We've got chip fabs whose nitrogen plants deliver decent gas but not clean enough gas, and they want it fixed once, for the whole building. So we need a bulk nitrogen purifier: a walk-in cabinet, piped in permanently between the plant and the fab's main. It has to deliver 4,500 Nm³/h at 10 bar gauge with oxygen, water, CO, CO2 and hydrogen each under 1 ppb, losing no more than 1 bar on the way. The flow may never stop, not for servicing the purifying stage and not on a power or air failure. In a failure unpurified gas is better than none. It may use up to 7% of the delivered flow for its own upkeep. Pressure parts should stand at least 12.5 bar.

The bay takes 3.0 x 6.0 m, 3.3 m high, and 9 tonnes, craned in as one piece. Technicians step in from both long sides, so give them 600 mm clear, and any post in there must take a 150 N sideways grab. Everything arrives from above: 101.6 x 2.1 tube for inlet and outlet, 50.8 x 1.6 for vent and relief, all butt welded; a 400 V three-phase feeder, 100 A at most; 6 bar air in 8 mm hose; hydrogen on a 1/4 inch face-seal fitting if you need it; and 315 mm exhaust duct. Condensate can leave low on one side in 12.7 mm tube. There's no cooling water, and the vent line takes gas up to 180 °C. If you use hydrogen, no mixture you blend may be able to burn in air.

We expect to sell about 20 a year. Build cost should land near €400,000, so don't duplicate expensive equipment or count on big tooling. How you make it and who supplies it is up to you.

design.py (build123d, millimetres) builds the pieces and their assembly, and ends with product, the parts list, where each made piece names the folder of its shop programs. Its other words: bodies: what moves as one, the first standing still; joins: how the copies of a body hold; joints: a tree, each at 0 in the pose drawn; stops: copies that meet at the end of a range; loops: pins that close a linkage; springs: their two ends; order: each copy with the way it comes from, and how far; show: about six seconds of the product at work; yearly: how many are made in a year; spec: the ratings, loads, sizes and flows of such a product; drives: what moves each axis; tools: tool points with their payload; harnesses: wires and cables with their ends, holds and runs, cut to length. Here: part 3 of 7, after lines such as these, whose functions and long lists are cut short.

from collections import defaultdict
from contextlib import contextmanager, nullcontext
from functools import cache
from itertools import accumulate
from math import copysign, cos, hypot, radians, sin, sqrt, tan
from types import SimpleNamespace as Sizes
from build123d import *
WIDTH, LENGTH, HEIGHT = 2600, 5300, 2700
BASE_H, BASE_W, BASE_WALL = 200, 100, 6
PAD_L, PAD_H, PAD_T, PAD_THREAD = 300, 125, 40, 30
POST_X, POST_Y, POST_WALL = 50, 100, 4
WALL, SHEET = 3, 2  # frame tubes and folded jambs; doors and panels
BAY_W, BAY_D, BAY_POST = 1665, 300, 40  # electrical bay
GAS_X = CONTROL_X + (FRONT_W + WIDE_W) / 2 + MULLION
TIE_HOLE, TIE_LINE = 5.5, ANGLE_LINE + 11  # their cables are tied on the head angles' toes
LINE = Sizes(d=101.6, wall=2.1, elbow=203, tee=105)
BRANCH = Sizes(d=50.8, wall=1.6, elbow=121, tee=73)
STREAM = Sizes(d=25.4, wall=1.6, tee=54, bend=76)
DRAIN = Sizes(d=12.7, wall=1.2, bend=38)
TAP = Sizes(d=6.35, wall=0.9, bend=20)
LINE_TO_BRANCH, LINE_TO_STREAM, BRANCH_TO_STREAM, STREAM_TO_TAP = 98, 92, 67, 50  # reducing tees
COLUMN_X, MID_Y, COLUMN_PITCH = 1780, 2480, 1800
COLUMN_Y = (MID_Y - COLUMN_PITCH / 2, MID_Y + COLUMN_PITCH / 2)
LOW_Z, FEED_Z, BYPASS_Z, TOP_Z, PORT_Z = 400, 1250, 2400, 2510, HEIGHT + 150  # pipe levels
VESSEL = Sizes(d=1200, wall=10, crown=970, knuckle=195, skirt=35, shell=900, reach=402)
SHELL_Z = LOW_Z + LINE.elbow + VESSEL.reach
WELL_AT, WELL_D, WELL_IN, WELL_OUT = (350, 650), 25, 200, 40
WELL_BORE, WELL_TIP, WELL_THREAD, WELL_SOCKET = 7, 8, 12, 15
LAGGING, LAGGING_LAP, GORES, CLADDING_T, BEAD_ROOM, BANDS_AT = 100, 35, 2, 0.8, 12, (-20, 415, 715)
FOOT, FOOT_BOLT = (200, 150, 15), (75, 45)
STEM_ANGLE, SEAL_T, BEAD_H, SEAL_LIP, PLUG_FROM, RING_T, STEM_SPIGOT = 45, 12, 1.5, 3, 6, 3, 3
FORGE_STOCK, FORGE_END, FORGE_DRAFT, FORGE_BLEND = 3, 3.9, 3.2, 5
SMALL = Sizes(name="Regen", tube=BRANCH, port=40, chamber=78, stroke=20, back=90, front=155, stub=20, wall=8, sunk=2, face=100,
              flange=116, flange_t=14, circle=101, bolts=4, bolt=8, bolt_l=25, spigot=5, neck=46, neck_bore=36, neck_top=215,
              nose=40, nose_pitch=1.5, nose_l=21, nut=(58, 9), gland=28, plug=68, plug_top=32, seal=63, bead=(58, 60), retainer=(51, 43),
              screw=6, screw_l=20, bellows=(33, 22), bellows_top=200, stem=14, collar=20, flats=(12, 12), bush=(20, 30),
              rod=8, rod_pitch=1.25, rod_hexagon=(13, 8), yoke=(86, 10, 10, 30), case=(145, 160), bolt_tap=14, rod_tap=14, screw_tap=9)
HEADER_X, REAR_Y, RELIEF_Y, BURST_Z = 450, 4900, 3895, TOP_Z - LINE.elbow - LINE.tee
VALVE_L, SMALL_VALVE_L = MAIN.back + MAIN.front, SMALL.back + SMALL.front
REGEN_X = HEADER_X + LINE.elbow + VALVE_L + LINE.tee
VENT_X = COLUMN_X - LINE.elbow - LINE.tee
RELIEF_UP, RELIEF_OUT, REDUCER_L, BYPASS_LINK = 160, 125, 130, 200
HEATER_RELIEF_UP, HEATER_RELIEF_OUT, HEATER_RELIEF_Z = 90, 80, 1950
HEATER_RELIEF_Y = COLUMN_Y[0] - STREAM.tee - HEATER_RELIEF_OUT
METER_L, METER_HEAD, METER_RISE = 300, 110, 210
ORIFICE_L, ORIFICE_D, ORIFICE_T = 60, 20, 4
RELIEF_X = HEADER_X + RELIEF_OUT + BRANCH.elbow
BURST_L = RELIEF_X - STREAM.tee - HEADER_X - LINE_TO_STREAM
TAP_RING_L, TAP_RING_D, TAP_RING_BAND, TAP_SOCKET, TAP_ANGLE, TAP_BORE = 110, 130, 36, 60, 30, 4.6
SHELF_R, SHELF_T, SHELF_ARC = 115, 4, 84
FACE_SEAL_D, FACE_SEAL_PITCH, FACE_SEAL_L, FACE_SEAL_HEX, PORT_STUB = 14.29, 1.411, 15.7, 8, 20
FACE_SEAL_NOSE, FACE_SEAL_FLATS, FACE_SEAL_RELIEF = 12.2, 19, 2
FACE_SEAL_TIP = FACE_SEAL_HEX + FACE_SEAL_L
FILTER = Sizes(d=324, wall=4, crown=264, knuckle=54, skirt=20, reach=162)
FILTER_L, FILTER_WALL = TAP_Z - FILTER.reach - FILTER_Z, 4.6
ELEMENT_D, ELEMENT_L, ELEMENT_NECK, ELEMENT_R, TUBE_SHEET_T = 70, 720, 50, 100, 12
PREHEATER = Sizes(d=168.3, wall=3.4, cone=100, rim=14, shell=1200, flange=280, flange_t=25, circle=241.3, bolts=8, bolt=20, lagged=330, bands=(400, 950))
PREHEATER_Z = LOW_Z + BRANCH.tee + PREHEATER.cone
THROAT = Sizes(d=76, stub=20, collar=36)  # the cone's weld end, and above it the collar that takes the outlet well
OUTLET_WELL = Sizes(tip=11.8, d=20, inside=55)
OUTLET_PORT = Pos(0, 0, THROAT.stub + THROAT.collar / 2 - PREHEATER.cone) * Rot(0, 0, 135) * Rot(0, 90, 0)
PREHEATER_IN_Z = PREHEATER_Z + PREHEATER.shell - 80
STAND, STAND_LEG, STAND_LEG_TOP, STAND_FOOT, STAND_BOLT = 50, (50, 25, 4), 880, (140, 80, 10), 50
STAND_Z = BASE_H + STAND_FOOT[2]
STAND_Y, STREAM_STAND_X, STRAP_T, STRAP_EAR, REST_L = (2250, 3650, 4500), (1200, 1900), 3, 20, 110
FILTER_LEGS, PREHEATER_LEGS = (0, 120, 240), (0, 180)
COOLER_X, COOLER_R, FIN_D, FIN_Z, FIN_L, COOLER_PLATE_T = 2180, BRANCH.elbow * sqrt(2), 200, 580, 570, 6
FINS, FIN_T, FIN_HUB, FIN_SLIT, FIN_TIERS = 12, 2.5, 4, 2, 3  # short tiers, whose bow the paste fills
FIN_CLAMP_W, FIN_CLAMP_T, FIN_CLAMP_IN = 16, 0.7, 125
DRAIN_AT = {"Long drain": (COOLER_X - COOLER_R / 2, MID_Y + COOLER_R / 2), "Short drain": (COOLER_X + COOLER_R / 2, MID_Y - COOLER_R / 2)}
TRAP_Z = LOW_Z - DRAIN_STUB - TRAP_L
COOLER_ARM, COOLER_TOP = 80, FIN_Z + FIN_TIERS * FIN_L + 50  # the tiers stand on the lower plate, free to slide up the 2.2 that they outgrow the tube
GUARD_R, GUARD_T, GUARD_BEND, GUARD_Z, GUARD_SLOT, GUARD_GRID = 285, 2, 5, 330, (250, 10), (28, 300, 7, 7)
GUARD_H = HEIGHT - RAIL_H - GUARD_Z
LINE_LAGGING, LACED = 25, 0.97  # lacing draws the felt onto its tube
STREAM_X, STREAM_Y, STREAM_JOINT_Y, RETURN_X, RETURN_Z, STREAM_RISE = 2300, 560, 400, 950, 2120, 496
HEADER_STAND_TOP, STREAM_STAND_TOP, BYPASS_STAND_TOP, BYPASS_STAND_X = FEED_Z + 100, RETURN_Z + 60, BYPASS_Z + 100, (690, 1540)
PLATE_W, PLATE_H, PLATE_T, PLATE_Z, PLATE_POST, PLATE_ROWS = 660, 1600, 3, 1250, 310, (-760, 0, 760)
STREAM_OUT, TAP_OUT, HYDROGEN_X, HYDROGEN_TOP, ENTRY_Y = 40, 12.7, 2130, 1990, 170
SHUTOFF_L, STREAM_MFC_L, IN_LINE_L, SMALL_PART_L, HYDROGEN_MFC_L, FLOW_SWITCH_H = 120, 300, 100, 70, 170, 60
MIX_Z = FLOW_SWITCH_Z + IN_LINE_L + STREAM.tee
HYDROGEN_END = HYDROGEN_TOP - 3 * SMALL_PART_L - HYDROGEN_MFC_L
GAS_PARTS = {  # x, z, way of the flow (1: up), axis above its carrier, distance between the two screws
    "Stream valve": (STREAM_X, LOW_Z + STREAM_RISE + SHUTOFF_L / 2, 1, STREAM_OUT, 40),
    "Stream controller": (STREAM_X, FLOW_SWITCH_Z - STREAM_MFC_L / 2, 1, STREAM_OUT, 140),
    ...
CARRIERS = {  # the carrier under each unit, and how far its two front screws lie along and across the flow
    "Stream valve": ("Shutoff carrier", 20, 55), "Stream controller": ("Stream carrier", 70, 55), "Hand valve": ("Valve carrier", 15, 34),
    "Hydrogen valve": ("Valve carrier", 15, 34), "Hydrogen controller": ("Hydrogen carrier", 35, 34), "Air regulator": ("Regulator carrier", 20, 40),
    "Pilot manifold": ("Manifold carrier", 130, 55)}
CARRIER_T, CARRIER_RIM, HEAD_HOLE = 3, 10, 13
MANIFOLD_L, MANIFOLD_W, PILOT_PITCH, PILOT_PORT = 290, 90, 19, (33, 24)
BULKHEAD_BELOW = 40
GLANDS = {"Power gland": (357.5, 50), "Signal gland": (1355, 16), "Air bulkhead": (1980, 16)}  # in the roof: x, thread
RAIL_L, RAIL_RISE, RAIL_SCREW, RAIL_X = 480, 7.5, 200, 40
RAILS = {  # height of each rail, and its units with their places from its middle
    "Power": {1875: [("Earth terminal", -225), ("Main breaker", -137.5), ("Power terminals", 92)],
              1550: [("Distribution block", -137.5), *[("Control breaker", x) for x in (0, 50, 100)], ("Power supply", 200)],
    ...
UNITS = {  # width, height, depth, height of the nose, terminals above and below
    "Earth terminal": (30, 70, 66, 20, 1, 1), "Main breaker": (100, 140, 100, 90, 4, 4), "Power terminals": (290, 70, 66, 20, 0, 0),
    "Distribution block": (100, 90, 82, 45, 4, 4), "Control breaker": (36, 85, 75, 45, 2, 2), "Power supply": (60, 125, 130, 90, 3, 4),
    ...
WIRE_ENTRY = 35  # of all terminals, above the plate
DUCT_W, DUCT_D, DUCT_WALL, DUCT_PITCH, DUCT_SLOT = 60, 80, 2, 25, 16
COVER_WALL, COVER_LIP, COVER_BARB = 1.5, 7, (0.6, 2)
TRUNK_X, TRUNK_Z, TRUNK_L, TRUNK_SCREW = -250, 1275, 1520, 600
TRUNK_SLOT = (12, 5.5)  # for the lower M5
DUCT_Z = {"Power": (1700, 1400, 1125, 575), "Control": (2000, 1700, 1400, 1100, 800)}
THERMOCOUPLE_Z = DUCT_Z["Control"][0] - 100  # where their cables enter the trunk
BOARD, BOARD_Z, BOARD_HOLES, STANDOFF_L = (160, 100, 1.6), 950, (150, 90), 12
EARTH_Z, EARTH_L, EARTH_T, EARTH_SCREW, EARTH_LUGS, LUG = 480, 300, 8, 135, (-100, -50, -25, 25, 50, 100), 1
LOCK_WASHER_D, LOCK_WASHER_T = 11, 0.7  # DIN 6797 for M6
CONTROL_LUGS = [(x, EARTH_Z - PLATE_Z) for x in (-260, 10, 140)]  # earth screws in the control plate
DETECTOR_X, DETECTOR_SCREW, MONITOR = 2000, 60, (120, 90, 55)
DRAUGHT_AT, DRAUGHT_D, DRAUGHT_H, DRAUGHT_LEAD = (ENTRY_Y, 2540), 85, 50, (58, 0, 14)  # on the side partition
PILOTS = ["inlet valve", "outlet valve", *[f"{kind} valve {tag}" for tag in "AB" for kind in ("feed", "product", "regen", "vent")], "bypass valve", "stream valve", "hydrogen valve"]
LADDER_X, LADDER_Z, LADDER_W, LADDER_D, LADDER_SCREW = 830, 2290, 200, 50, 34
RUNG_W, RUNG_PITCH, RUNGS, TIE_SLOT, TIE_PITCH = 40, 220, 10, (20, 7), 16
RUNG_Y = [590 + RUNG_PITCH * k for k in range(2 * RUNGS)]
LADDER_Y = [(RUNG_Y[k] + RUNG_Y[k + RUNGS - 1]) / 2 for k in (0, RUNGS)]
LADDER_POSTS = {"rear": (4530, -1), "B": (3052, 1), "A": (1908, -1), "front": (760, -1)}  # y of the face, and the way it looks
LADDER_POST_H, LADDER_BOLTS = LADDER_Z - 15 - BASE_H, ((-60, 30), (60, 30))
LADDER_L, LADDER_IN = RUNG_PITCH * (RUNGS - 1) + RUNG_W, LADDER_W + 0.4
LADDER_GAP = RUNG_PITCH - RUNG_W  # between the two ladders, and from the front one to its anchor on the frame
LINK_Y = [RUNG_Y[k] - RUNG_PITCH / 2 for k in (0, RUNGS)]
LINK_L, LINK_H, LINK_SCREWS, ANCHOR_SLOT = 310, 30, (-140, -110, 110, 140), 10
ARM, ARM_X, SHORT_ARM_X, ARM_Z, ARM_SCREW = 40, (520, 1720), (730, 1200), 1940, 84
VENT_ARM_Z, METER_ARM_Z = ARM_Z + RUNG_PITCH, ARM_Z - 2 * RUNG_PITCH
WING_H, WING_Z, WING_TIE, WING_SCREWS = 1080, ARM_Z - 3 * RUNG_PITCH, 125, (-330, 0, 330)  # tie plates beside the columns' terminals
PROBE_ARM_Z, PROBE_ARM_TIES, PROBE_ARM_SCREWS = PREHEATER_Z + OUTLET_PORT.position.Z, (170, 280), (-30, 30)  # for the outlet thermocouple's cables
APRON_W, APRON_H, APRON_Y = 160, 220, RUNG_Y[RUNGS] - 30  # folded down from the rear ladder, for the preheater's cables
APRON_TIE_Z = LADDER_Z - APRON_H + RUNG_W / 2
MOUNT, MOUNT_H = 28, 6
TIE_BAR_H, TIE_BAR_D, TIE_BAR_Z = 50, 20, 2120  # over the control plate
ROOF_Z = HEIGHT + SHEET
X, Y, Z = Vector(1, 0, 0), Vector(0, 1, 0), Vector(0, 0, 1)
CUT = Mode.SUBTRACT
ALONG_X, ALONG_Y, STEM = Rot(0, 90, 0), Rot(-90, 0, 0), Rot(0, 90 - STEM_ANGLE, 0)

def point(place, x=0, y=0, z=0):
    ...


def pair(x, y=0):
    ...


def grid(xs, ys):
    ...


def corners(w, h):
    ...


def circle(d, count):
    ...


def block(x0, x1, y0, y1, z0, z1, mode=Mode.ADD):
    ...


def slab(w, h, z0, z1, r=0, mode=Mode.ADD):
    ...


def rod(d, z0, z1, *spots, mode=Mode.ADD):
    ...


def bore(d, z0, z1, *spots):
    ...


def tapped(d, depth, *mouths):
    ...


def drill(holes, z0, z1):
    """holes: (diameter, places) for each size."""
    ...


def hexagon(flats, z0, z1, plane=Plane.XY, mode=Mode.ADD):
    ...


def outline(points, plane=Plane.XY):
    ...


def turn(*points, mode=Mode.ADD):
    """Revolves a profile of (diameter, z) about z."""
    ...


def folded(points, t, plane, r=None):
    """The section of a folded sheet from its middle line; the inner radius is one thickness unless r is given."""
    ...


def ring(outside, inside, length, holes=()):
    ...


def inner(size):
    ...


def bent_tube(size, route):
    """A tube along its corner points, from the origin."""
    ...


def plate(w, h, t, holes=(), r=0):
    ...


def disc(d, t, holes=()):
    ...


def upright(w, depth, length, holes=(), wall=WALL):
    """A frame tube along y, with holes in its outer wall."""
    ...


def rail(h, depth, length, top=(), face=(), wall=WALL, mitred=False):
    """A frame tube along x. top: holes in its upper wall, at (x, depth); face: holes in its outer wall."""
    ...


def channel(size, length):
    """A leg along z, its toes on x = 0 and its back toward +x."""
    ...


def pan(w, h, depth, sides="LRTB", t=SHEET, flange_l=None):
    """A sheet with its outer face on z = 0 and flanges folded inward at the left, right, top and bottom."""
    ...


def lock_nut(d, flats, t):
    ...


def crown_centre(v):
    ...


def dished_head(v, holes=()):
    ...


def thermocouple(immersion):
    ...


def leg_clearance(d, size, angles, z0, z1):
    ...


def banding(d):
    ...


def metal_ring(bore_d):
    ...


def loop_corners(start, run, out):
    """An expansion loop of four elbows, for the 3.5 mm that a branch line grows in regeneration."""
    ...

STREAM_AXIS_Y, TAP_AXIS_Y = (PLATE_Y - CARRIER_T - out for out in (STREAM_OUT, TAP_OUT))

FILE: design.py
ROUTES = {
    **{name: [(x, y, TRAP_Z), (x, y, BASE_H / 2), (WIDTH + PAD_T, y, BASE_H / 2)] for name, (x, y) in DRAIN_AT.items()},  # 1/2 inch tube ends
    "Relief loop": [(RETURN_X, HEATER_RELIEF_Y, RETURN_Z - STREAM.tee), (RETURN_X, HEATER_RELIEF_Y, HEATER_RELIEF_Z), (RELIEF_X, HEATER_RELIEF_Y, HEATER_RELIEF_Z),
                    (RELIEF_X, HEATER_RELIEF_Y, BURST_Z - HEATER_RELIEF_UP)],
    "Stream tube": [(HEADER_X, COLUMN_Y[0] - LINE.tee - REDUCER_L, LOW_Z), (HEADER_X, STREAM_Y, LOW_Z), (STREAM_X, STREAM_Y, LOW_Z), (STREAM_X, STREAM_JOINT_Y, LOW_Z)],
    "Panel tube": [(STREAM_X, STREAM_JOINT_Y, LOW_Z), (STREAM_X, STREAM_AXIS_Y, LOW_Z), (STREAM_X, STREAM_AXIS_Y, LOW_Z + STREAM_RISE - IN_LINE_L)],
    "Blend tube": [(STREAM_X, STREAM_JOINT_Y, RETURN_Z), (STREAM_X, STREAM_AXIS_Y, RETURN_Z), (STREAM_X, STREAM_AXIS_Y, MIX_Z + STREAM.tee)],
    "Stream return": [(STREAM_X, STREAM_JOINT_Y, RETURN_Z), (STREAM_X, STREAM_Y, RETURN_Z), (RETURN_X, STREAM_Y, RETURN_Z), (RETURN_X, HEATER_RELIEF_Y - STREAM.tee, RETURN_Z)],
    "Preheater feed": [(RETURN_X, HEATER_RELIEF_Y + STREAM.tee, RETURN_Z), (RETURN_X, MID_Y, RETURN_Z), (RETURN_X, MID_Y, PREHEATER_IN_Z),
                       (REGEN_X - inner(PREHEATER) / 2, MID_Y, PREHEATER_IN_Z)],
    "Hydrogen feed": [(HYDROGEN_X, TAP_AXIS_Y, HYDROGEN_TOP), (HYDROGEN_X, TAP_AXIS_Y, 2300), (HYDROGEN_X, ENTRY_Y, 2300), (HYDROGEN_X, ENTRY_Y, ROOF_Z - BULKHEAD_BELOW)],
    "Hydrogen link": [(HYDROGEN_X, TAP_AXIS_Y, HYDROGEN_END), (HYDROGEN_X, TAP_AXIS_Y, HYDROGEN_END - 40), (HYDROGEN_X, STREAM_AXIS_Y, HYDROGEN_END - 40 - STREAM_OUT + TAP_OUT),
                      (HYDROGEN_X, STREAM_AXIS_Y, MIX_Z), (STREAM_X - STREAM_TO_TAP, STREAM_AXIS_Y, MIX_Z)],
}


def make_stream_tube():
    return bent_tube(STREAM, ROUTES["Stream tube"])


def make_panel_tube():
    return bent_tube(STREAM, ROUTES["Panel tube"])


def make_blend_tube():
    return bent_tube(STREAM, ROUTES["Blend tube"])


def make_preheater_feed():
    return bent_tube(STREAM, ROUTES["Preheater feed"])


def make_stream_return():
    return bent_tube(STREAM, ROUTES["Stream return"])


def make_relief_loop():
    return bent_tube(STREAM, ROUTES["Relief loop"])


def make_long_drain():
    return bent_tube(DRAIN, ROUTES["Long drain"])


def make_short_drain():
    return bent_tube(DRAIN, ROUTES["Short drain"])


def make_hydrogen_feed():
    return bent_tube(TAP, ROUTES["Hydrogen feed"])


def make_hydrogen_link():
    return bent_tube(TAP, ROUTES["Hydrogen link"])


def make_vent_orifice():
    low, high = (ORIFICE_L - ORIFICE_T) / 2, (ORIFICE_L + ORIFICE_T) / 2
    with BuildPart() as p:
        turn((inner(BRANCH), 0), (BRANCH.d, 0), (BRANCH.d, ORIFICE_L), (inner(BRANCH), ORIFICE_L), (inner(BRANCH), high), (ORIFICE_D, high), (ORIFICE_D, low), (inner(BRANCH), low))
    return p.part


TAP_PORTS = [Pos(0, 0, TAP_RING_L / 2) * Rot(0, 0, a) for a in (-TAP_ANGLE, TAP_ANGLE)]


def make_tap_ring():
    low, high = (TAP_RING_L - TAP_RING_BAND) / 2, (TAP_RING_L + TAP_RING_BAND) / 2
    with BuildPart() as p:
        turn((inner(LINE), 0), (LINE.d, 0), (LINE.d, low - 8), (TAP_RING_D, low), (TAP_RING_D, high), (LINE.d, high + 8), (LINE.d, TAP_RING_L), (inner(LINE), TAP_RING_L))
        bore(TAP_BORE, 40, TAP_RING_D, *[port * ALONG_X for port in TAP_PORTS])
        with Locations(*[port * ALONG_X * Pos(0, 0, TAP_SOCKET) for port in TAP_PORTS]):  # drilled sockets for the tube ends
            Cylinder(TAP.d / 2 + 0.05, TAP_RING_D, align=(Align.CENTER, Align.CENTER, Align.MIN), mode=CUT)
            Cone(0, TAP.d / 2 + 0.05, 0.3 * TAP.d, align=(Align.CENTER, Align.CENTER, Align.MAX), mode=CUT)
    return p.part


TAP_SCREWS = [point(port, TAP_SOCKET + SMALL_PART_L / 2 + x) for port in TAP_PORTS for x, _ in pair(GAS_PARTS["Hand valve"][4] / 2)]


def make_tap_shelf():
    """Carries a ring's two valves, so that their tube ends bear no load."""
    section = [(TAP_RING_D / 2, 0), (SHELF_R, 0), (SHELF_R, SHELF_T), (TAP_RING_D / 2, SHELF_T)]
    with BuildPart() as p:
        revolve(outline(section, Plane.XZ.rotated((0, 0, -SHELF_ARC / 2))), Axis.Z, SHELF_ARC)
        bore(5.5, 0, SHELF_T, *[(s.X, s.Y) for s in TAP_SCREWS])
    return p.part


def face_seal_male(tail):
    """Face seal 1/4 male, 9/16-18, above a hexagon that stands on z = 0; tail: the profile below."""
    tip, nose, root = FACE_SEAL_TIP, FACE_SEAL_NOSE, FACE_SEAL_HEX + FACE_SEAL_RELIEF
    with BuildPart() as p:
        turn(*tail, (nose, 0), (nose, root), (FACE_SEAL_D, root), (FACE_SEAL_D, tip - 5.8), (nose, tip - 4.8), (nose, tip - 0.4), (0, tip - 0.4))
        with Locations((0, 0, tip - 0.8)):
            Torus(7.85 / 2, 0.8)
        hexagon(FACE_SEAL_FLATS, 0, FACE_SEAL_HEX)
        bore(TAP_BORE, tail[0][1], tip)
    return p.part


def make_sample_port():
    return face_seal_male([(0, -PORT_STUB), (TAP.d, -PORT_STUB), (TAP.d, 0)])


def make_hydrogen_port():
    return face_seal_male([(0, -BULKHEAD_BELOW), (TAP.d, -BULKHEAD_BELOW), (TAP.d, -14), (FACE_SEAL_NOSE, -14), (FACE_SEAL_D, -13),
                           (FACE_SEAL_D, -FACE_SEAL_RELIEF), (FACE_SEAL_NOSE, -FACE_SEAL_RELIEF)])


def make_bulkhead_nut():
    return lock_nut(FACE_SEAL_D, 19, 5)


def make_sample_cap():
    with BuildPart() as p:
        hexagon(19.05, -12.7, 9)
        bore(FACE_SEAL_D, -12.7, 0)
    return p.part


def make_pressure_transducer():
    with BuildPart() as p:
        turn((4.6, 0), (TAP.d, 0), (TAP.d, 18), (22, 18), (22, 30), (27, 30), (27, 90), (12, 94), (12, 106), (0, 106), (0, 18), (4.6, 17))
        hexagon(24, 18, 30)
        rod(50, 8, 28, Pos(0, 0, 60) * Rot(0, -90, 0))  # dial, which reads without power
    return p.part


def make_flow_meter():
    with BuildPart() as p:
        rod(LINE.d, -METER_L / 2, METER_L / 2, ALONG_X)
        turn((0, 0), (40, 0), (40, 85), (22, 85), (22, 170), (0, 170))
        rod(METER_HEAD, -65, 65, Pos(0, 0, METER_RISE) * ALONG_Y)
        bore(inner(LINE), -METER_L / 2, METER_L / 2, ALONG_X)
        rod(8, 25, 60)  # heated probe
    return p.part


def relief_valve(size, up, out, body, nut):
    """An angle valve between two face-seal unions, whose glands are welded into the line."""
    flats, nut_l = nut
    with BuildPart() as p:
        turn((0, -up), (size.d, -up), (size.d, -0.7 * body), *[(d * body, z * body) for d, z in (
            (1, -0.45), (1, 0.45), (1.2, 0.45), (1.2, 0.7), (0.8, 0.8), (0.7, 2.3), (0.4, 2.4), (0.4, 2.9), (0, 2.9))])
        rod(size.d, 0, out, ALONG_X)
        hexagon(flats, 30 - up, 30 + nut_l - up)
        hexagon(flats, out - 30 - nut_l, out - 30, Plane.YZ)
        bore(inner(size), -up, -0.4 * body)
        bore(inner(size), 0, out, ALONG_X)
    return p.part


def make_relief_valve():
    return relief_valve(BRANCH, RELIEF_UP, RELIEF_OUT, 110, (75, 32))


def make_preheater_relief():
    return relief_valve(STREAM, HEATER_RELIEF_UP, HEATER_RELIEF_OUT, 50, (41, 22))


def make_burst_disc():
    with BuildPart() as p:
        rod(STREAM.d, 0, BURST_L)
        hexagon(36, 28, BURST_L - 28)
        hexagon(50, 38, BURST_L - 38)  # union nut
        bore(inner(STREAM), 0, BURST_L / 2 - 0.5)
        bore(inner(STREAM), BURST_L / 2, BURST_L)
    return p.part


# ---- Outlet filter
ELEMENT_AT = [(0, 0), *circle(2 * ELEMENT_R, 6)]


def make_filter_shell():
    return ring(FILTER.d, FILTER.d - 2 * FILTER_WALL, FILTER_L - TUBE_SHEET_T)  # 12 inch schedule 10S


def make_filter_head():
    return dished_head(FILTER)


def make_tube_sheet():
    """Welded between the shell and the upper head."""
    return disc(FILTER.d, TUBE_SHEET_T, [(ELEMENT_NECK + 0.3, ELEMENT_AT)])


def make_filter_element():
    with BuildPart() as p:
        turn((0, -ELEMENT_L), (ELEMENT_D, -ELEMENT_L), (ELEMENT_D, 0), (ELEMENT_NECK, 0), (ELEMENT_NECK, TUBE_SHEET_T + 2), (ELEMENT_NECK - 4, TUBE_SHEET_T + 2),
             (ELEMENT_NECK - 4, -4), (ELEMENT_D - 6, -4), (ELEMENT_D - 6, 4 - ELEMENT_L), (0, 4 - ELEMENT_L))
    return p.part


# ---- Regeneration preheater
def make_preheater_cone():
    v, w = PREHEATER, OUTLET_WELL
    low, high = THROAT.stub - v.cone, THROAT.stub + THROAT.collar - v.cone
    with BuildPart() as p:
        turn((inner(BRANCH), -v.cone), (BRANCH.d, -v.cone), (BRANCH.d, low), (THROAT.d, low), (THROAT.d, high), (v.d, -v.rim), (v.d, 0),
             (inner(v), 0), (inner(v), 7 - v.rim), (inner(BRANCH), high))
        bore(w.tip + 0.2, 0, THROAT.d, OUTLET_PORT)
    return p.part


def make_outlet_well():
    """Its tip crosses the middle of the throat, where the gas has mixed; its shoulder is welded on the collar."""
    w = OUTLET_WELL
    with BuildPart() as p:
        turn((0, -w.inside), (w.tip, -w.inside), (w.tip, 0), (w.tip + 2, 0), (w.d, 3), (w.d, WELL_OUT), (0, WELL_OUT))
        bore(WELL_BORE, WELL_TIP - w.inside, WELL_OUT)
        tapped(WELL_THREAD, WELL_SOCKET, Pos(0, 0, WELL_OUT))
    return p.part


def make_outlet_thermocouple():
    return thermocouple(OUTLET_WELL.inside)


def make_preheater_shell():
    return ring(PREHEATER.d, inner(PREHEATER), PREHEATER.shell, [(STREAM.d + 0.2, PREHEATER_IN_Z - PREHEATER_Z)])  # 6 inch schedule 10S


def make_preheater_flange():
    v = PREHEATER
    with BuildPart() as p:
        add(disc(v.flange, v.flange_t, [(inner(v), [(0, 0)]), (v.bolt, circle(v.circle, v.bolts))]))  # drilled as 6 inch class 150
        bore(inner(v) + 10, v.flange_t - RING_T, v.flange_t)
    return p.part


def make_preheater_ring():
    return metal_ring(inner(PREHEATER))


def make_immersion_heater():
    v = PREHEATER
    with BuildPart() as p:
        add(disc(v.flange, v.flange_t, [(v.bolt + 2, circle(v.circle, v.bolts))]))
        turn((0, 0), (156, 0), (156, 130), (190, 130), (190, 260), (170, 275), (0, 275))  # terminal box on its cool neck
        with Locations(Pos(0, 0, 289) * ALONG_Y):  # lifting eye
            Torus(16, 4)
        rod(10, -v.shell, 0, *circle(138, 24), *circle(102, 18), *circle(66, 12))  # 27 hairpins, 2 m2: 1.3 W/cm2
        for k in range(1, 5):  # baffles
            with BuildSketch(Plane.XY.offset(-k * v.shell / 5)):
                Circle(inner(v) / 2 - 2)
                with Locations(((-1) ** (k + 1) * 91.5, 0)):
                    Rectangle(110, v.d, mode=CUT)
            extrude(amount=2)
    return p.part


def make_preheater_lagging():
    v = PREHEATER
    with BuildPart() as p:
        add(ring(v.lagged, v.d, PREHEATER_IN_Z - STREAM.d / 2 - PREHEATER_Z))
        leg_clearance(v.d, STAND_LEG, PREHEATER_LEGS, 0, STAND_LEG_TOP - PREHEATER_Z)
        split(bisect_by=Plane.YZ)
    return p.part


def make_preheater_band():
    return banding(PREHEATER.lagged)


# ---- Vent cooler: four upright passes
COOLER_PASSES = [(-COOLER_R, 0), (0, COOLER_R), (COOLER_R, 0), (0, -COOLER_R)]


def make_star_fin():
    """Half a star. Two are laid on the tube from the sides, on graphite paste that doesn't set; the slit between them stays open when they are clamped."""
    with BuildPart() as p:
        with BuildSketch():
            Circle(BRANCH.d / 2 + FIN_HUB)
            with PolarLocations(FIN_D / 4, FINS, 180 / FINS):
                SlotOverall(FIN_D / 2, FIN_T)
            Circle(BRANCH.d / 2, mode=CUT)
            split(bisect_by=Plane.YZ.offset(FIN_SLIT / 2))
        extrude(amount=FIN_L)
    return p.part


def make_fin_clamp():
    """Drawn over the fins' tips; the disc springs on its screw keep the tension as the fins grow."""
    tips = (FIN_D - FIN_T) / 2
    side = tips * cos(radians(180 / FINS)) + FIN_T / 2
    screw = Pos(0, side + 7, FIN_CLAMP_W / 2) * ALONG_X
    with BuildPart() as p:
        for grow, mode in ((FIN_CLAMP_T, Mode.ADD), (0, CUT)):
            with BuildSketch():
                RegularPolygon(tips, FINS, rotation=180 / FINS)
                offset(amount=FIN_T / 2 + grow)
            extrude(amount=FIN_CLAMP_W, mode=mode)
        block(-22, 4, side, side + 14, 0, FIN_CLAMP_W)
        rod(12, 4, 18, screw)
        hexagon(8, 18, 26, Plane(screw))
    return p.part


def make_cooler_plate():
    """A cross, which lets the draught through the fins; three of its arms reach the guard."""
    with BuildPart() as p:
        with BuildSketch() as cross:
            Rectangle(COOLER_ARM, 2 * GUARD_R)
            with Locations((GUARD_R, 0)):
                Rectangle(GUARD_R + COOLER_R + COOLER_ARM / 2, COOLER_ARM, align=(Align.MAX, Align.CENTER))
            fillet(cross.vertices().sort_by_distance((0, 0, 0))[:4], COOLER_ARM / 2)
        extrude(amount=COOLER_PLATE_T)
        bore(BRANCH.d + 0.4, 0, COOLER_PLATE_T, *COOLER_PASSES)
    return p.part


def make_cooler_guard():
    """Half an octagon about y, which keeps hands at the side doors from the fins, their top bends and the vent stack."""
    r = GUARD_R + GUARD_T / 2
    half = [(r * tan(radians(22.5)), r), (r, r * tan(radians(22.5))), (r, -COOLER_ARM / 2)]
    with BuildPart() as p:
        extrude(folded([(-x, z) for x, z in half[::-1]] + half, GUARD_T, Plane.XZ, GUARD_BEND), GUARD_H / 2, both=True)
        with BuildSketch(*[Plane.XY.rotated((0, a, 0)).offset(r) for a in (-45, 0, 45)]), GridLocations(*GUARD_GRID):
            SlotOverall(*GUARD_SLOT, rotation=90)
        extrude(amount=GUARD_T, both=True, mode=CUT)
    return p.part


# ---- Jackets on the hot line, from the preheater through the columns to the cooler and the stack
def sleeve(size, d, route, mode):
    """A round along a tube's corner points; at each square bend it is sewn from straight gores of 30 degrees."""
    r, line = 1.5 * size.d, [route[0]]
    for before, corner, after in zip(route, route[1:], route[2:]):
        into, out = (corner - before).normalized(), (after - corner).normalized()
        line += [corner + (out - into) * r + (into * sin(radians(a)) - out * cos(radians(a))) * r / cos(radians(15)) for a in (15, 45, 75)]
    section = Plane(route[0], z_dir=route[1] - route[0]) * Face(Wire.make_circle(d / 2))
    sweep(section, Wire.make_polygon([*line, route[-1]], close=False), transition=Transition.RIGHT, mode=mode)


def both_loops(out):
    reach = COLUMN_PITCH / 2 - LINE_TO_BRANCH - SMALL_VALVE_L
    return [Y * -reach, *loop_corners(Y * -reach, Y, out), *loop_corners(Y * BRANCH.tee, Y, out), Y * reach]


def make_regen_jacket():
    """Over the two loops, their tee and the preheater's cone."""
    v, top = PREHEATER, PREHEATER_Z - LOW_Z
    with BuildPart() as p:
        for grow, mode in JACKET_FACES:
            sleeve(BRANCH, LACED * BRANCH.d + grow, both_loops(-X), mode)
            turn((0, 0), (BRANCH.d + grow + 2, 0), (BRANCH.d + grow + 2, BRANCH.tee), (v.d + grow, top - v.rim), (v.d + grow, top), (0, top), mode=mode)
        bore(OUTLET_WELL.d + 2, 0, v.d, Pos(0, 0, top) * OUTLET_PORT)
        leg_clearance(v.d, STAND_LEG, PREHEATER_LEGS, 0, top)
    return p.part


JACKET_FACES = ((2 * LINE_LAGGING, Mode.ADD), (0, CUT))
LAGGED_HEAD = crown_centre(VESSEL) + VESSEL.crown + LAGGING
FOOT_JACKET = (SHELL_Z - LAGGED_HEAD - LOW_Z, COLUMN_X - REGEN_X)
HEAD_JACKET = (SHELL_Z + VESSEL.shell + LAGGED_HEAD - TOP_Z, COLUMN_X - VENT_X)


def elbow_jacket(rise, run, branch):
    """From a head's lagging round the elbow, along -x and over the tee. branch: 1 or -1, the way along y that the tee looks."""
    tee = Pos(-run, 0) * Rot(-90 * branch, 0, 0)
    with BuildPart() as p:
        for grow, mode in JACKET_FACES:
            sleeve(LINE, LACED * LINE.d + grow, [Z * rise, Vector(), X * (-run - LINE.tee)], mode)
            rod(LACED * BRANCH.d + grow, 0, LINE_TO_BRANCH, tee, mode=mode)
    return p.part


def make_front_foot_jacket():
    return elbow_jacket(*FOOT_JACKET, 1)


def make_rear_foot_jacket():
    return elbow_jacket(*FOOT_JACKET, -1)


def make_front_head_jacket():
    return elbow_jacket(*HEAD_JACKET, 1)


def make_rear_head_jacket():
    return elbow_jacket(*HEAD_JACKET, -1)


def make_valve_jacket():
    """Over a hot valve's body and bonnet flange; the neck stays bare, to shed its heat."""
    v, heads = SMALL, SMALL.face + SMALL.flange_t + SMALL.bolt + 1
    with BuildPart() as p:
        for grow, mode in ((LINE_LAGGING - FORGE_BLEND, Mode.ADD), (0, CUT)):
            rod(v.tube.d + 2 * (FORGE_STOCK + FORGE_BLEND + grow), v.stub - v.back - grow, v.front - v.stub + grow, ALONG_X, mode=mode)
            rod(v.flange + 2 * (v.sunk + 2 + grow), v.wall, heads + grow, STEM, mode=mode)
            with Locations(STEM * Pos(0, 0, v.wall)):
                Sphere(v.flange / 2 + v.sunk + grow, mode=mode)
        bore(LACED * v.tube.d, -v.back, v.front, ALONG_X)
        bore(v.neck + 4, 0, v.neck_top, STEM)
        block(-v.back, v.front, -v.neck_top, v.neck_top, -v.neck_top, v.neck_top, Mode.INTERSECT)
    return p.part


def make_vent_jacket():
    """Over the two loops, their tee and the run to the cooler."""
    cooler = X * (COOLER_X - COOLER_R - VENT_X)
    with BuildPart() as p:
        for grow, mode in JACKET_FACES:
            sleeve(BRANCH, BRANCH.d + grow, both_loops(X), mode)
            sleeve(BRANCH, LACED * BRANCH.d + grow, [Vector(), cooler, cooler - Z * (TOP_Z - COOLER_TOP - 2 * COOLER_PLATE_T)], mode)
    return p.part


# ---- Stands
def strap_screw(size):
    return round(size.d / 2) + STRAP_EAR


def stand_post(top, size, levels):
    length = top - STAND_Z
    return upright(STAND, STAND, length, [(8, [(0, z - STAND_Z - length / 2 + s * strap_screw(size)) for z in levels for s in (-1, 1)])], POST_WALL)


def make_header_stand():
    return stand_post(HEADER_STAND_TOP, LINE, [FEED_Z])


def make_header_rest():
    """The product header slides 3 mm on it as a column's foot line heats up."""
    return upright(STAND, STAND, REST_L, wall=POST_WALL)


def make_stream_stand():
    return stand_post(STREAM_STAND_TOP, STREAM, (LOW_Z, RETURN_Z))


def make_bypass_stand():
    return stand_post(BYPASS_STAND_TOP, LINE, (LOW_Z, BYPASS_Z))


def make_cooler_stand():
    return upright(STAND, STAND, FIN_Z - COOLER_PLATE_T - BASE_H - FOOT[2], wall=POST_WALL)


def make_stand_leg():
    return channel(STAND_LEG, STAND_LEG_TOP - STAND_Z)


def make_stand_foot():
    return plate(*STAND_FOOT, [(10, pair(STAND_BOLT))], 5)


def pipe_strap(size):
    r, ear = size.d / 2, strap_screw(size) + 12
    with BuildPart() as p:
        block(-ear, ear, -15, 15, 0, STRAP_T)
        for half, mode in ((r + STRAP_T, Mode.ADD), (r, CUT)):
            with BuildSketch(Plane.XZ):
                SlotCenterToCenter(2 * r, 2 * half, rotation=90)
                Rectangle(4 * r, 4 * r, align=(Align.CENTER, Align.MAX), mode=CUT)
            extrude(amount=15, both=True, mode=mode)
        bore(9, 0, STRAP_T, *pair(strap_screw(size)))
    return p.part


def make_line_strap():
    return pipe_strap(LINE)


def make_stream_strap():
    return pipe_strap(STREAM)


# ================================================================ Gas panel
def flow_body(piece, size, length, body_l, body_w, top):
    """A unit in a line along x, with two tapped holes in its base."""
    out, apart = GAS_PARTS[piece][3:]
    rod(size.d, -length / 2, length / 2, ALONG_X)
    block(-body_l / 2, body_l / 2, -body_w / 2, body_w / 2, -out, top)
    bore(inner(size), -length / 2, length / 2, ALONG_X)
    bore(5, -out, 8 - out, *pair(apart / 2))


def make_hand_valve():
    with BuildPart() as p:
        flow_body("Hand valve", TAP, SMALL_PART_L, 28, 28, 12)
        hexagon(24, 12, 30)
        bore(8.1, 14, 30)
    return p.part

def make_hand_valve_knob():
    with BuildPart() as p:
        rod(8, 14, 32)
        turn((0, 31), (30, 31), (28, 44), (0, 44))
        slab(12, 50, 36, 52, 4)
    return p.part


def shutoff_valve(piece, size, length, body, head):
    with BuildPart() as p:
        flow_body(piece, size, length, body, body, body / 2)
        turn((0, body / 2), (0.8 * body, body / 2), (0.8 * body, body), (head, body), (head, body + head), (0, body + head))
        bore(size.d + 0.1, -size.d / 2, body + head)
    return p.part


def shutoff_stem(size, body, head):
    with BuildPart() as p:
        rod(size.d, -size.d / 2, body + head + 3)
    return p.part


def make_stream_valve():
    return shutoff_valve("Stream valve", STREAM, SHUTOFF_L, 60, 85)


def make_stream_valve_stem():
    return shutoff_stem(STREAM, 60, 85)


def make_hydrogen_valve():
    return shutoff_valve("Hydrogen valve", TAP, SMALL_PART_L, 28, 40)


def make_hydrogen_valve_stem():
    return shutoff_stem(TAP, 28, 40)


def flow_controller(piece, size, length, body_l, body_w, top, nut):
    """Between two face-seal unions, whose glands are welded into the line; it comes out forward on its carrier."""
    with BuildPart() as p:
        for s in (-1, 1):  # face-seal nuts
            hexagon(nut, s * (body_l / 2 + 8), s * (body_l / 2 + 29), Plane.YZ)
        flow_body(piece, size, length, body_l, body_w, body_w / 2)
        slab(0.9 * body_l, body_w - 2, body_w / 2, top, 3)
    return p.part


def make_stream_controller():
    return flow_controller("Stream controller", STREAM, STREAM_MFC_L, 180, 80, 150, 41)


def make_hydrogen_controller():
    return flow_controller("Hydrogen controller", TAP, HYDROGEN_MFC_L, 80, 38, 115, 19)


def make_check_valve():
    with BuildPart() as p:
        rod(TAP.d, 0, SMALL_PART_L)
        hexagon(19, 18, SMALL_PART_L - 18)
        bore(inner(TAP), 0, SMALL_PART_L)
    return p.part


def in_line_unit():
    rod(STREAM.d, 0, IN_LINE_L)
    hexagon(41, 25, IN_LINE_L - 25)
    bore(inner(STREAM), 0, IN_LINE_L)


def make_stream_check_valve():
    with BuildPart() as p:
        in_line_unit()
    return p.part


def make_flow_switch():
    with BuildPart() as p:
        block(-FLOW_SWITCH_H, 0, -14, 14, 30, IN_LINE_L - 30)
        in_line_unit()
    return p.part


def make_air_regulator():
    out, apart = GAS_PARTS["Air regulator"][3:]
    with BuildPart() as p:
        block(-30, 30, -27, 27, -out, 27)
        rod(38, -85, -30, ALONG_X)  # knob
        rod(46, 30, 130, ALONG_X)  # filter bowl
        rod(42, 27, 50)  # gauge and pressure switch
        bore(5, -out, 8 - out, *pair(apart / 2))
    return p.part


def make_pilot_manifold():
    (out, apart), (row, mouth) = GAS_PARTS["Pilot manifold"][3:], PILOT_PORT
    with BuildPart() as p:
        slab(MANIFOLD_L, MANIFOLD_W, -out, 10)
        with GridLocations(PILOT_PITCH, 1, len(PILOTS), 1):
            block(-8, 8, -MANIFOLD_W / 2, 20, 10, 55)
            rod(12, 10, mouth, (0, row))
            bore(6, 12, mouth, (0, row))
        bore(5, -out, 8 - out, *pair(apart / 2))
    return p.part


def carrier_screws(piece):
    return pair(*CARRIERS[piece][1:])


def carrier(piece):
    """A unit is screwed to it on the bench; the two go on and come off the gas plate from the front."""
    _, along, across = CARRIERS[piece]
    holes = [(5.5, pair(GAS_PARTS[piece][4] / 2)), (7, carrier_screws(piece))]
    return plate(2 * (along + CARRIER_RIM), 2 * (across + CARRIER_RIM), CARRIER_T, holes, 5)


def make_shutoff_carrier():
    return carrier("Stream valve")


def make_stream_carrier():
    return carrier("Stream controller")


def make_valve_carrier():
    return carrier("Hand valve")


def make_hydrogen_carrier():
    return carrier("Hydrogen controller")


def make_regulator_carrier():
    return carrier("Air regulator")


def make_manifold_carrier():
    return carrier("Pilot manifold")


def make_hydrogen_detector():
    with BuildPart() as p:
        slab(2 * DETECTOR_SCREW + 20, 30, 0, 3, 4)
        block(-45, 45, -70, 25, 0, 55)
        rod(34, -110, -70, Pos(0, 0, 28) * ALONG_Y)
        bore(5.5, 0, 3, *pair(DETECTOR_SCREW))
    return p.part


def make_oxygen_monitor():
    w, h, depth = MONITOR
    with BuildPart() as p:
        slab(2 * ARM_SCREW + 20, 30, 0, 3, 4)
        slab(w, h, 0, depth, 6)
        rod(30, -h / 2 - 25, -h / 2, Pos(0, 0, depth / 2) * ALONG_Y)  # cell
        bore(6.6, 0, 3, *pair(ARM_SCREW))
    return p.part


def make_draught_switch():
    """A diaphragm between the bay's air and, through the M22 spigot, the gas panel's."""
    with BuildPart() as p:
        turn((6, -14), (22, -14), (22, 0), (DRAUGHT_D, 0), (DRAUGHT_D, DRAUGHT_H / 2), (DRAUGHT_D - 20, DRAUGHT_H / 2 + 3), (DRAUGHT_D - 24, DRAUGHT_H), (0, DRAUGHT_H), (0, 8), (6, 8))
        rod(16, DRAUGHT_D / 3, DRAUGHT_LEAD[0], Pos(0, 0, DRAUGHT_LEAD[2]) * ALONG_X)
        bore(4, DRAUGHT_H / 2, DRAUGHT_H, (0, DRAUGHT_D / 4))
    return p.part


def gland(d, grips):
    """Thread M d x 1.5; grips: the bore of its seal, as tightened."""
    with BuildPart() as p:
        turn((0, -12), (d, -12), (d, 0.5 * d + 12), (0.8 * d, 0.5 * d + 16), (0, 0.5 * d + 16))
        hexagon(d + 5, 0, 6)
        hexagon(d + 5, 10, 0.5 * d + 8)
        bore(grips, -12, d + 16)
    return p.part


def gland_nut(d):
    return lock_nut(d, d + 6, 5)


def make_power_gland():
    return gland(GLANDS["Power gland"][1], 35)


def make_signal_gland():
    return gland(GLANDS["Signal gland"][1], 6)


def make_air_bulkhead():
    return gland(GLANDS["Air bulkhead"][1], 8)


def make_power_gland_nut():
    return gland_nut(GLANDS["Power gland"][1])


def make_signal_gland_nut():
    return gland_nut(GLANDS["Signal gland"][1])


def make_air_bulkhead_nut():
    return gland_nut(GLANDS["Air bulkhead"][1])


def make_gland_m63():
    return gland(63, 46)


def make_gland_m40():
    return gland(40, 27)


def make_gland_m32():
    return gland(32, 19.2)


def make_gland_nut_m63():
    return gland_nut(63)


def make_gland_nut_m40():
    return gland_nut(40)


def make_gland_nut_m32():
    return gland_nut(32)


# ================================================================ Cable ways
POST_RUNG_Z = [ARM_Z - RUNG_PITCH * k for k in range(-1, 8)]


def tie_slots(length, *rows):
    """Rows of slots for cable ties, each along the x of its place and through the sheet there."""
    with BuildSketch(*rows) as face, GridLocations(TIE_PITCH, 1, length // TIE_PITCH, 1):
        SlotOverall(*TIE_SLOT, rotation=90)
    extrude(face.sketch, WALL, both=True, mode=CUT)


def windows(rungs):
    """The openings between the rungs, and the slots in them."""
    with BuildSketch() as face, Locations(*[(0, (a + b) / 2) for a, b in zip(rungs, rungs[1:])]):
        RectangleRounded(LADDER_W - RUNG_W, RUNG_PITCH - RUNG_W, 6)
    extrude(face.sketch, -WALL, mode=CUT)
    tie_slots(LADDER_W - RUNG_W, *[Pos(0, y) for y in rungs])


def ladder(middle):
    """Face up, with its flanges down over the posts."""
    spots = [y - looks * LADDER_SCREW for y, looks in LADDER_POSTS.values()] + [y + s for y in LINK_Y for s in LINK_SCREWS]
    with BuildPart() as p:
        add(pan(LADDER_IN + 2 * SHEET, LADDER_L, LADDER_D, "LR"))
        windows([y - middle for y in RUNG_Y if abs(y - middle) < LADDER_L / 2])
        bore(6.6, -LADDER_W, LADDER_W, *[Pos(0, y - middle, -LADDER_SCREW) * ALONG_X for y in spots if abs(y - middle) < LADDER_L / 2])
    return p.part


def make_front_ladder():
    return ladder(LADDER_Y[0])


def make_rear_ladder():
    face = APRON_Y - LADDER_Y[1]
    fold = [(RUNG_Y[RUNGS] - RUNG_W / 2 - LADDER_Y[1], -SHEET / 2), (face + SHEET / 2, -SHEET / 2), (face + SHEET / 2, -APRON_H)]
    with BuildPart() as p:
        add(ladder(LADDER_Y[1]))
        extrude(folded(fold, SHEET, Plane.YZ), APRON_W / 2, both=True)
        tie_slots(APRON_W - TIE_PITCH, Pos(0, face, APRON_TIE_Z - LADDER_Z) * ALONG_Y)
    return p.part


def make_ladder_link():
    """A pair splices the two ladders and a pair ties them to the anchor, so that each post is held at its top."""
    return plate(LINK_L, LINK_H, WALL, [(6, grid(LINK_SCREWS, [0]))], 3)


def make_ladder_anchor():
    """Welded on the partition over a bay post; its slots take up the frame's welding tolerance."""
    reach = LINK_Y[0] - BAY_D - SHEET
    with BuildPart() as p:
        add(pan(LADDER_IN + 2 * WALL, LINK_H, reach - LADDER_GAP / 2, "LR", WALL))
        with BuildSketch(Plane.YZ), Locations(*[(0, s - reach) for s in LINK_SCREWS if s > 0]):
            SlotCenterToCenter(ANCHOR_SLOT, 6.6, rotation=90)
        extrude(amount=LADDER_W, both=True, mode=CUT)
    return p.part


def make_ladder_post():
    middle = BASE_H + LADDER_POST_H / 2
    levels = [LADDER_Z - LADDER_SCREW, *[WING_Z + rise for rise in WING_SCREWS], *[PROBE_ARM_Z + rise for rise in PROBE_ARM_SCREWS]]
    with BuildPart() as p:
        add(pan(LADDER_W, LADDER_POST_H, LADDER_D, "LRB", WALL))
        windows([z - middle for z in POST_RUNG_Z])
        bore(6, -LADDER_W, LADDER_W, *[Pos(0, z - middle, -LADDER_SCREW) * ALONG_X for z in levels])
        bore(6, -WALL, 0, *grid((-ARM_SCREW, ARM_SCREW), [z - middle for z in (METER_ARM_Z, ARM_Z, VENT_ARM_Z)]))
        bore(10, -LADDER_POST_H / 2, WALL - LADDER_POST_H / 2, *[ALONG_Y * Pos(*s) for s in LADDER_BOLTS])
    return p.part


def post_arm(span):
    """A tube across a post; the hoses lie on it, the cables on its front."""
    spots = [(LADDER_X - sum(span) / 2 + x, y) for x, y in pair(ARM_SCREW)]
    with BuildPart() as p:
        add(rail(ARM, ARM, span[1] - span[0], face=[(14, spots)]))
        bore(6.6, -ARM, WALL - ARM, *spots)
    return p.part


def make_ladder_arm():
    return post_arm(ARM_X)


def make_short_arm():
    return post_arm(SHORT_ARM_X)


def make_tie_plate():
    """A frame, open beside each of its post's rungs for the fitter's hand; x counts from the post's face."""
    with BuildPart() as p:
        with BuildSketch() as face:
            Rectangle(LADDER_D, 3 * RUNG_PITCH + RUNG_W, align=(Align.MAX, Align.CENTER))
            with GridLocations(1, RUNG_PITCH, 1, 4):
                Rectangle(WING_TIE, RUNG_W, align=(Align.MIN, Align.CENTER))
            with Locations((WING_TIE, 0)):
                Rectangle(RUNG_W, WING_H)
            fillet(face.vertices(), 6)
        extrude(amount=WALL)
        bore(6.6, 0, WALL, *grid([-LADDER_SCREW], WING_SCREWS))
        tie_slots(WING_H - TIE_PITCH, Pos(WING_TIE, 0) * Rot(0, 0, 90))
    return p.part


def make_probe_arm():
    """It reaches back from a post toward the preheater; x counts from the post's face."""
    with BuildPart() as p:
        with BuildSketch() as face:
            Rectangle(LADDER_D, 2 * PROBE_ARM_SCREWS[1] + RUNG_W, align=(Align.MAX, Align.CENTER))
            Rectangle(PROBE_ARM_TIES[-1] + RUNG_W / 2, RUNG_W, align=(Align.MAX, Align.CENTER))
            fillet(face.vertices(), 6)
        extrude(amount=WALL)
        drill([(6.6, grid([-LADDER_SCREW], PROBE_ARM_SCREWS)), (TIE_HOLE, [(-x, s * TIE_PITCH / 2) for x in PROBE_ARM_TIES for s in (-1, 1)])], 0, WALL)
    return p.part


def make_tie_bar():
    with BuildPart() as p:
        add(pan(PLATE_W, TIE_BAR_H, TIE_BAR_D, "TB"))
        tie_slots(PLATE_W - 2 * BAY_POST, Pos())
    return p.part


def make_tie_mount():
    with BuildPart() as p:
        slab(MOUNT, MOUNT, 0, 2, 2)
        slab(12, 12, 2, MOUNT_H)
        block(-3, 3, -6, 6, 2, MOUNT_H - 2, CUT)
    return p.part


def make_earth_stud():
    with BuildPart() as p:
        turn((0, 0), (22, 0), (22, 2), (6, 2), (6, 13.4), (4.8, 14), (0, 14))
    return p.part


def with_lock_washer(part):
    """A captive toothed washer under a head or a nut."""
    with BuildPart() as p:
        add(Pos(0, 0, LOCK_WASHER_T) * part)
        with BuildSketch():
            Circle(LOCK_WASHER_D / 2)
            Circle(3, mode=CUT)
            with PolarLocations(LOCK_WASHER_D / 2, 8):
                Rectangle(2, 1.5, mode=CUT)
        extrude(amount=LOCK_WASHER_T)
    return p.part


def make_earth_nut():
    return with_lock_washer(lock_nut(6, 10, 5.2))


# ================================================================ Electrical bay
def row_screws(levels):
    return grid((RAIL_X - RAIL_SCREW, RAIL_X + RAIL_SCREW), [z - PLATE_Z for z in levels])


PLATE_SCREWS = grid((-PLATE_POST, PLATE_POST), PLATE_ROWS)
DUCT_SCREWS = {name: row_screws(levels) + grid([TRUNK_X], [TRUNK_Z - PLATE_Z + s * TRUNK_SCREW for s in (-1, 1)]) for name, levels in DUCT_Z.items()}
tie_holes = defaultdict(list)  # a pair wherever a harness is tied to a plate


def mounting_plate(holes):
    return plate(PLATE_W, PLATE_H, PLATE_T, [(7, PLATE_SCREWS), *holes], 5)


def make_power_plate():
    return mounting_plate([(5, row_screws(RAILS["Power"]) + DUCT_SCREWS["Power"]), (6, grid((RAIL_X - EARTH_SCREW, RAIL_X + EARTH_SCREW), [EARTH_Z - PLATE_Z]))])


def make_control_plate():
    standoffs = [(RAIL_X + x, BOARD_Z - PLATE_Z + y) for x, y in corners(*BOARD_HOLES)]
    return mounting_plate([(5, row_screws(RAILS["Control"]) + DUCT_SCREWS["Control"]), (4.2, standoffs), (6, CONTROL_LUGS), (TIE_HOLE, tie_holes["Control"])])


def make_gas_plate():
    """Tapped for the carriers, and pierced for the screw heads under them."""
    def on_sheet(piece, spots):
        return [(p.X - GAS_X, p.Z - PLATE_Z) for p in (point(carrier_place(piece), *s) for s in spots)]

    heads = [s for piece, (*_, apart) in GAS_PARTS.items() for s in on_sheet(piece, pair(apart / 2))]
    threads = [s for piece in GAS_PARTS for s in on_sheet(piece, carrier_screws(piece))]
    return mounting_plate([(HEAD_HOLE, heads), (6, threads), (TIE_HOLE, tie_holes["Gas"])])


def make_din_rail():
    with BuildPart() as p:
        half = [(13.5, 0), (13.5, RAIL_RISE - 1), (17.5, RAIL_RISE - 1), (17.5, RAIL_RISE), (12.5, RAIL_RISE), (12.5, 1)]  # EN 60715 TH35
        extrude(outline(half + [(-y, z) for y, z in half[::-1]], Plane.YZ), RAIL_L / 2, both=True)
        bore(5.5, 0, 1, *pair(RAIL_SCREW))
    return p.part


def duct(length, screw, openings=()):
    """openings: place and side of the fingers that are broken out."""
    barb, barb_h = COVER_BARB
    with BuildPart() as p:
        slab(length, DUCT_W, 0, DUCT_D)
        slab(length, DUCT_W - 2 * DUCT_WALL, DUCT_WALL, DUCT_D, mode=CUT)
        with Locations(*[(0, y, DUCT_D - COVER_LIP + barb_h / 2) for _, y in pair(0, DUCT_W / 2)]):  # grooves for the cover
            Box(length, 2 * barb + 0.2, barb_h + 0.2, mode=CUT)
        with GridLocations(DUCT_PITCH, 1, (length - DUCT_PITCH) // (2 * DUCT_PITCH) * 2 + 1, 1):
            block(-DUCT_SLOT / 2, DUCT_SLOT / 2, -DUCT_W, DUCT_W, 8, DUCT_D, CUT)
        for x, side in openings:
            block(x - DUCT_PITCH, x + DUCT_PITCH, side * DUCT_W, 0, DUCT_WALL, DUCT_D, CUT)
        bore(5.5, 0, DUCT_WALL, *pair(screw))
    return p.part


def make_row_duct():
    return duct(RAIL_L, RAIL_SCREW)


def slotted_trunk(openings):
    """It hangs on its upper screw; the slot at the lower one takes up the error of their pitch and the PVC's growth."""
    with BuildPart() as p:
        add(duct(TRUNK_L, TRUNK_SCREW, openings))
        with BuildSketch(), Locations((-TRUNK_SCREW, 0)):
            SlotOverall(*TRUNK_SLOT)
        extrude(amount=DUCT_WALL, mode=CUT)
    return p.part


def make_power_trunk():
    return slotted_trunk([(z - TRUNK_Z, -1) for z in DUCT_Z["Power"]])


def make_control_trunk():
    return slotted_trunk([(THERMOCOUPLE_Z - TRUNK_Z, 1), *[(z - TRUNK_Z, -1) for z in DUCT_Z["Control"]]])


def duct_cover(length):
    (barb, barb_h), side, rim = COVER_BARB, DUCT_W / 2, DUCT_D - COVER_LIP
    outside = [(side + COVER_WALL, DUCT_D + COVER_WALL), (side + COVER_WALL, rim)]
    half = [*outside, (side, rim), (side - barb, rim + barb_h), (side, rim + barb_h), (side, DUCT_D)]
    with BuildPart() as p:
        extrude(outline(half + [(-y, z) for y, z in half[::-1]], Plane.YZ), length / 2, both=True)
    return p.part


def make_row_cover():
    return duct_cover(RAIL_L)


def make_trunk_cover():
    return duct_cover(TRUNK_L)


def rail_unit(piece, toggle=False, fins=0):
    """A unit that snaps on a 35 mm rail, with a row of terminals above and below its nose; z counts from the plate."""
    w, h, depth, nose, *ways = UNITS[piece]
    shoulder = depth - 18
    with BuildPart() as p:
        slab(w, h, 4, shoulder)
        slab(w - 1, nose, shoulder, depth)
        if toggle:
            block(-0.3 * w, 0.3 * w, 0, 10, depth, depth + 10)
        if fins:
            with GridLocations(w / fins, 1, fins - 1, 1):
                block(1.5 - w / fins / 2, w / fins / 2 - 1.5, -h / 2, h / 2, WIRE_ENTRY + 20, shoulder - 15, CUT)
        slab(w, 34, 4, RAIL_RISE - 1, mode=CUT)
        slab(w, 35.1, RAIL_RISE - 1, RAIL_RISE, mode=CUT)
        for side, count in zip((1, -1), filter(None, ways)):  # wells of the clamping screws
            with GridLocations(w / count, 1, count, 1):
                block(-min(w / count / 3, 4), min(w / count / 3, 4), side * (h + nose) / 4 - 3, side * (h + nose) / 4 + 3, shoulder - 6, shoulder, CUT)
    return p.part


def make_earth_terminal():
    return rail_unit("Earth terminal")


def make_main_breaker():
    return rail_unit("Main breaker", toggle=True)


def make_distribution_block():
    return rail_unit("Distribution block")


def make_preheater_breaker():
    return rail_unit("Preheater breaker", toggle=True)


def make_column_breaker():
    return rail_unit("Column breaker", toggle=True)


def make_control_breaker():
    return rail_unit("Control breaker", toggle=True)


def make_contactor():
    return rail_unit("Contactor")


def make_heater_relay():
    return rail_unit("Heater relay", fins=10)
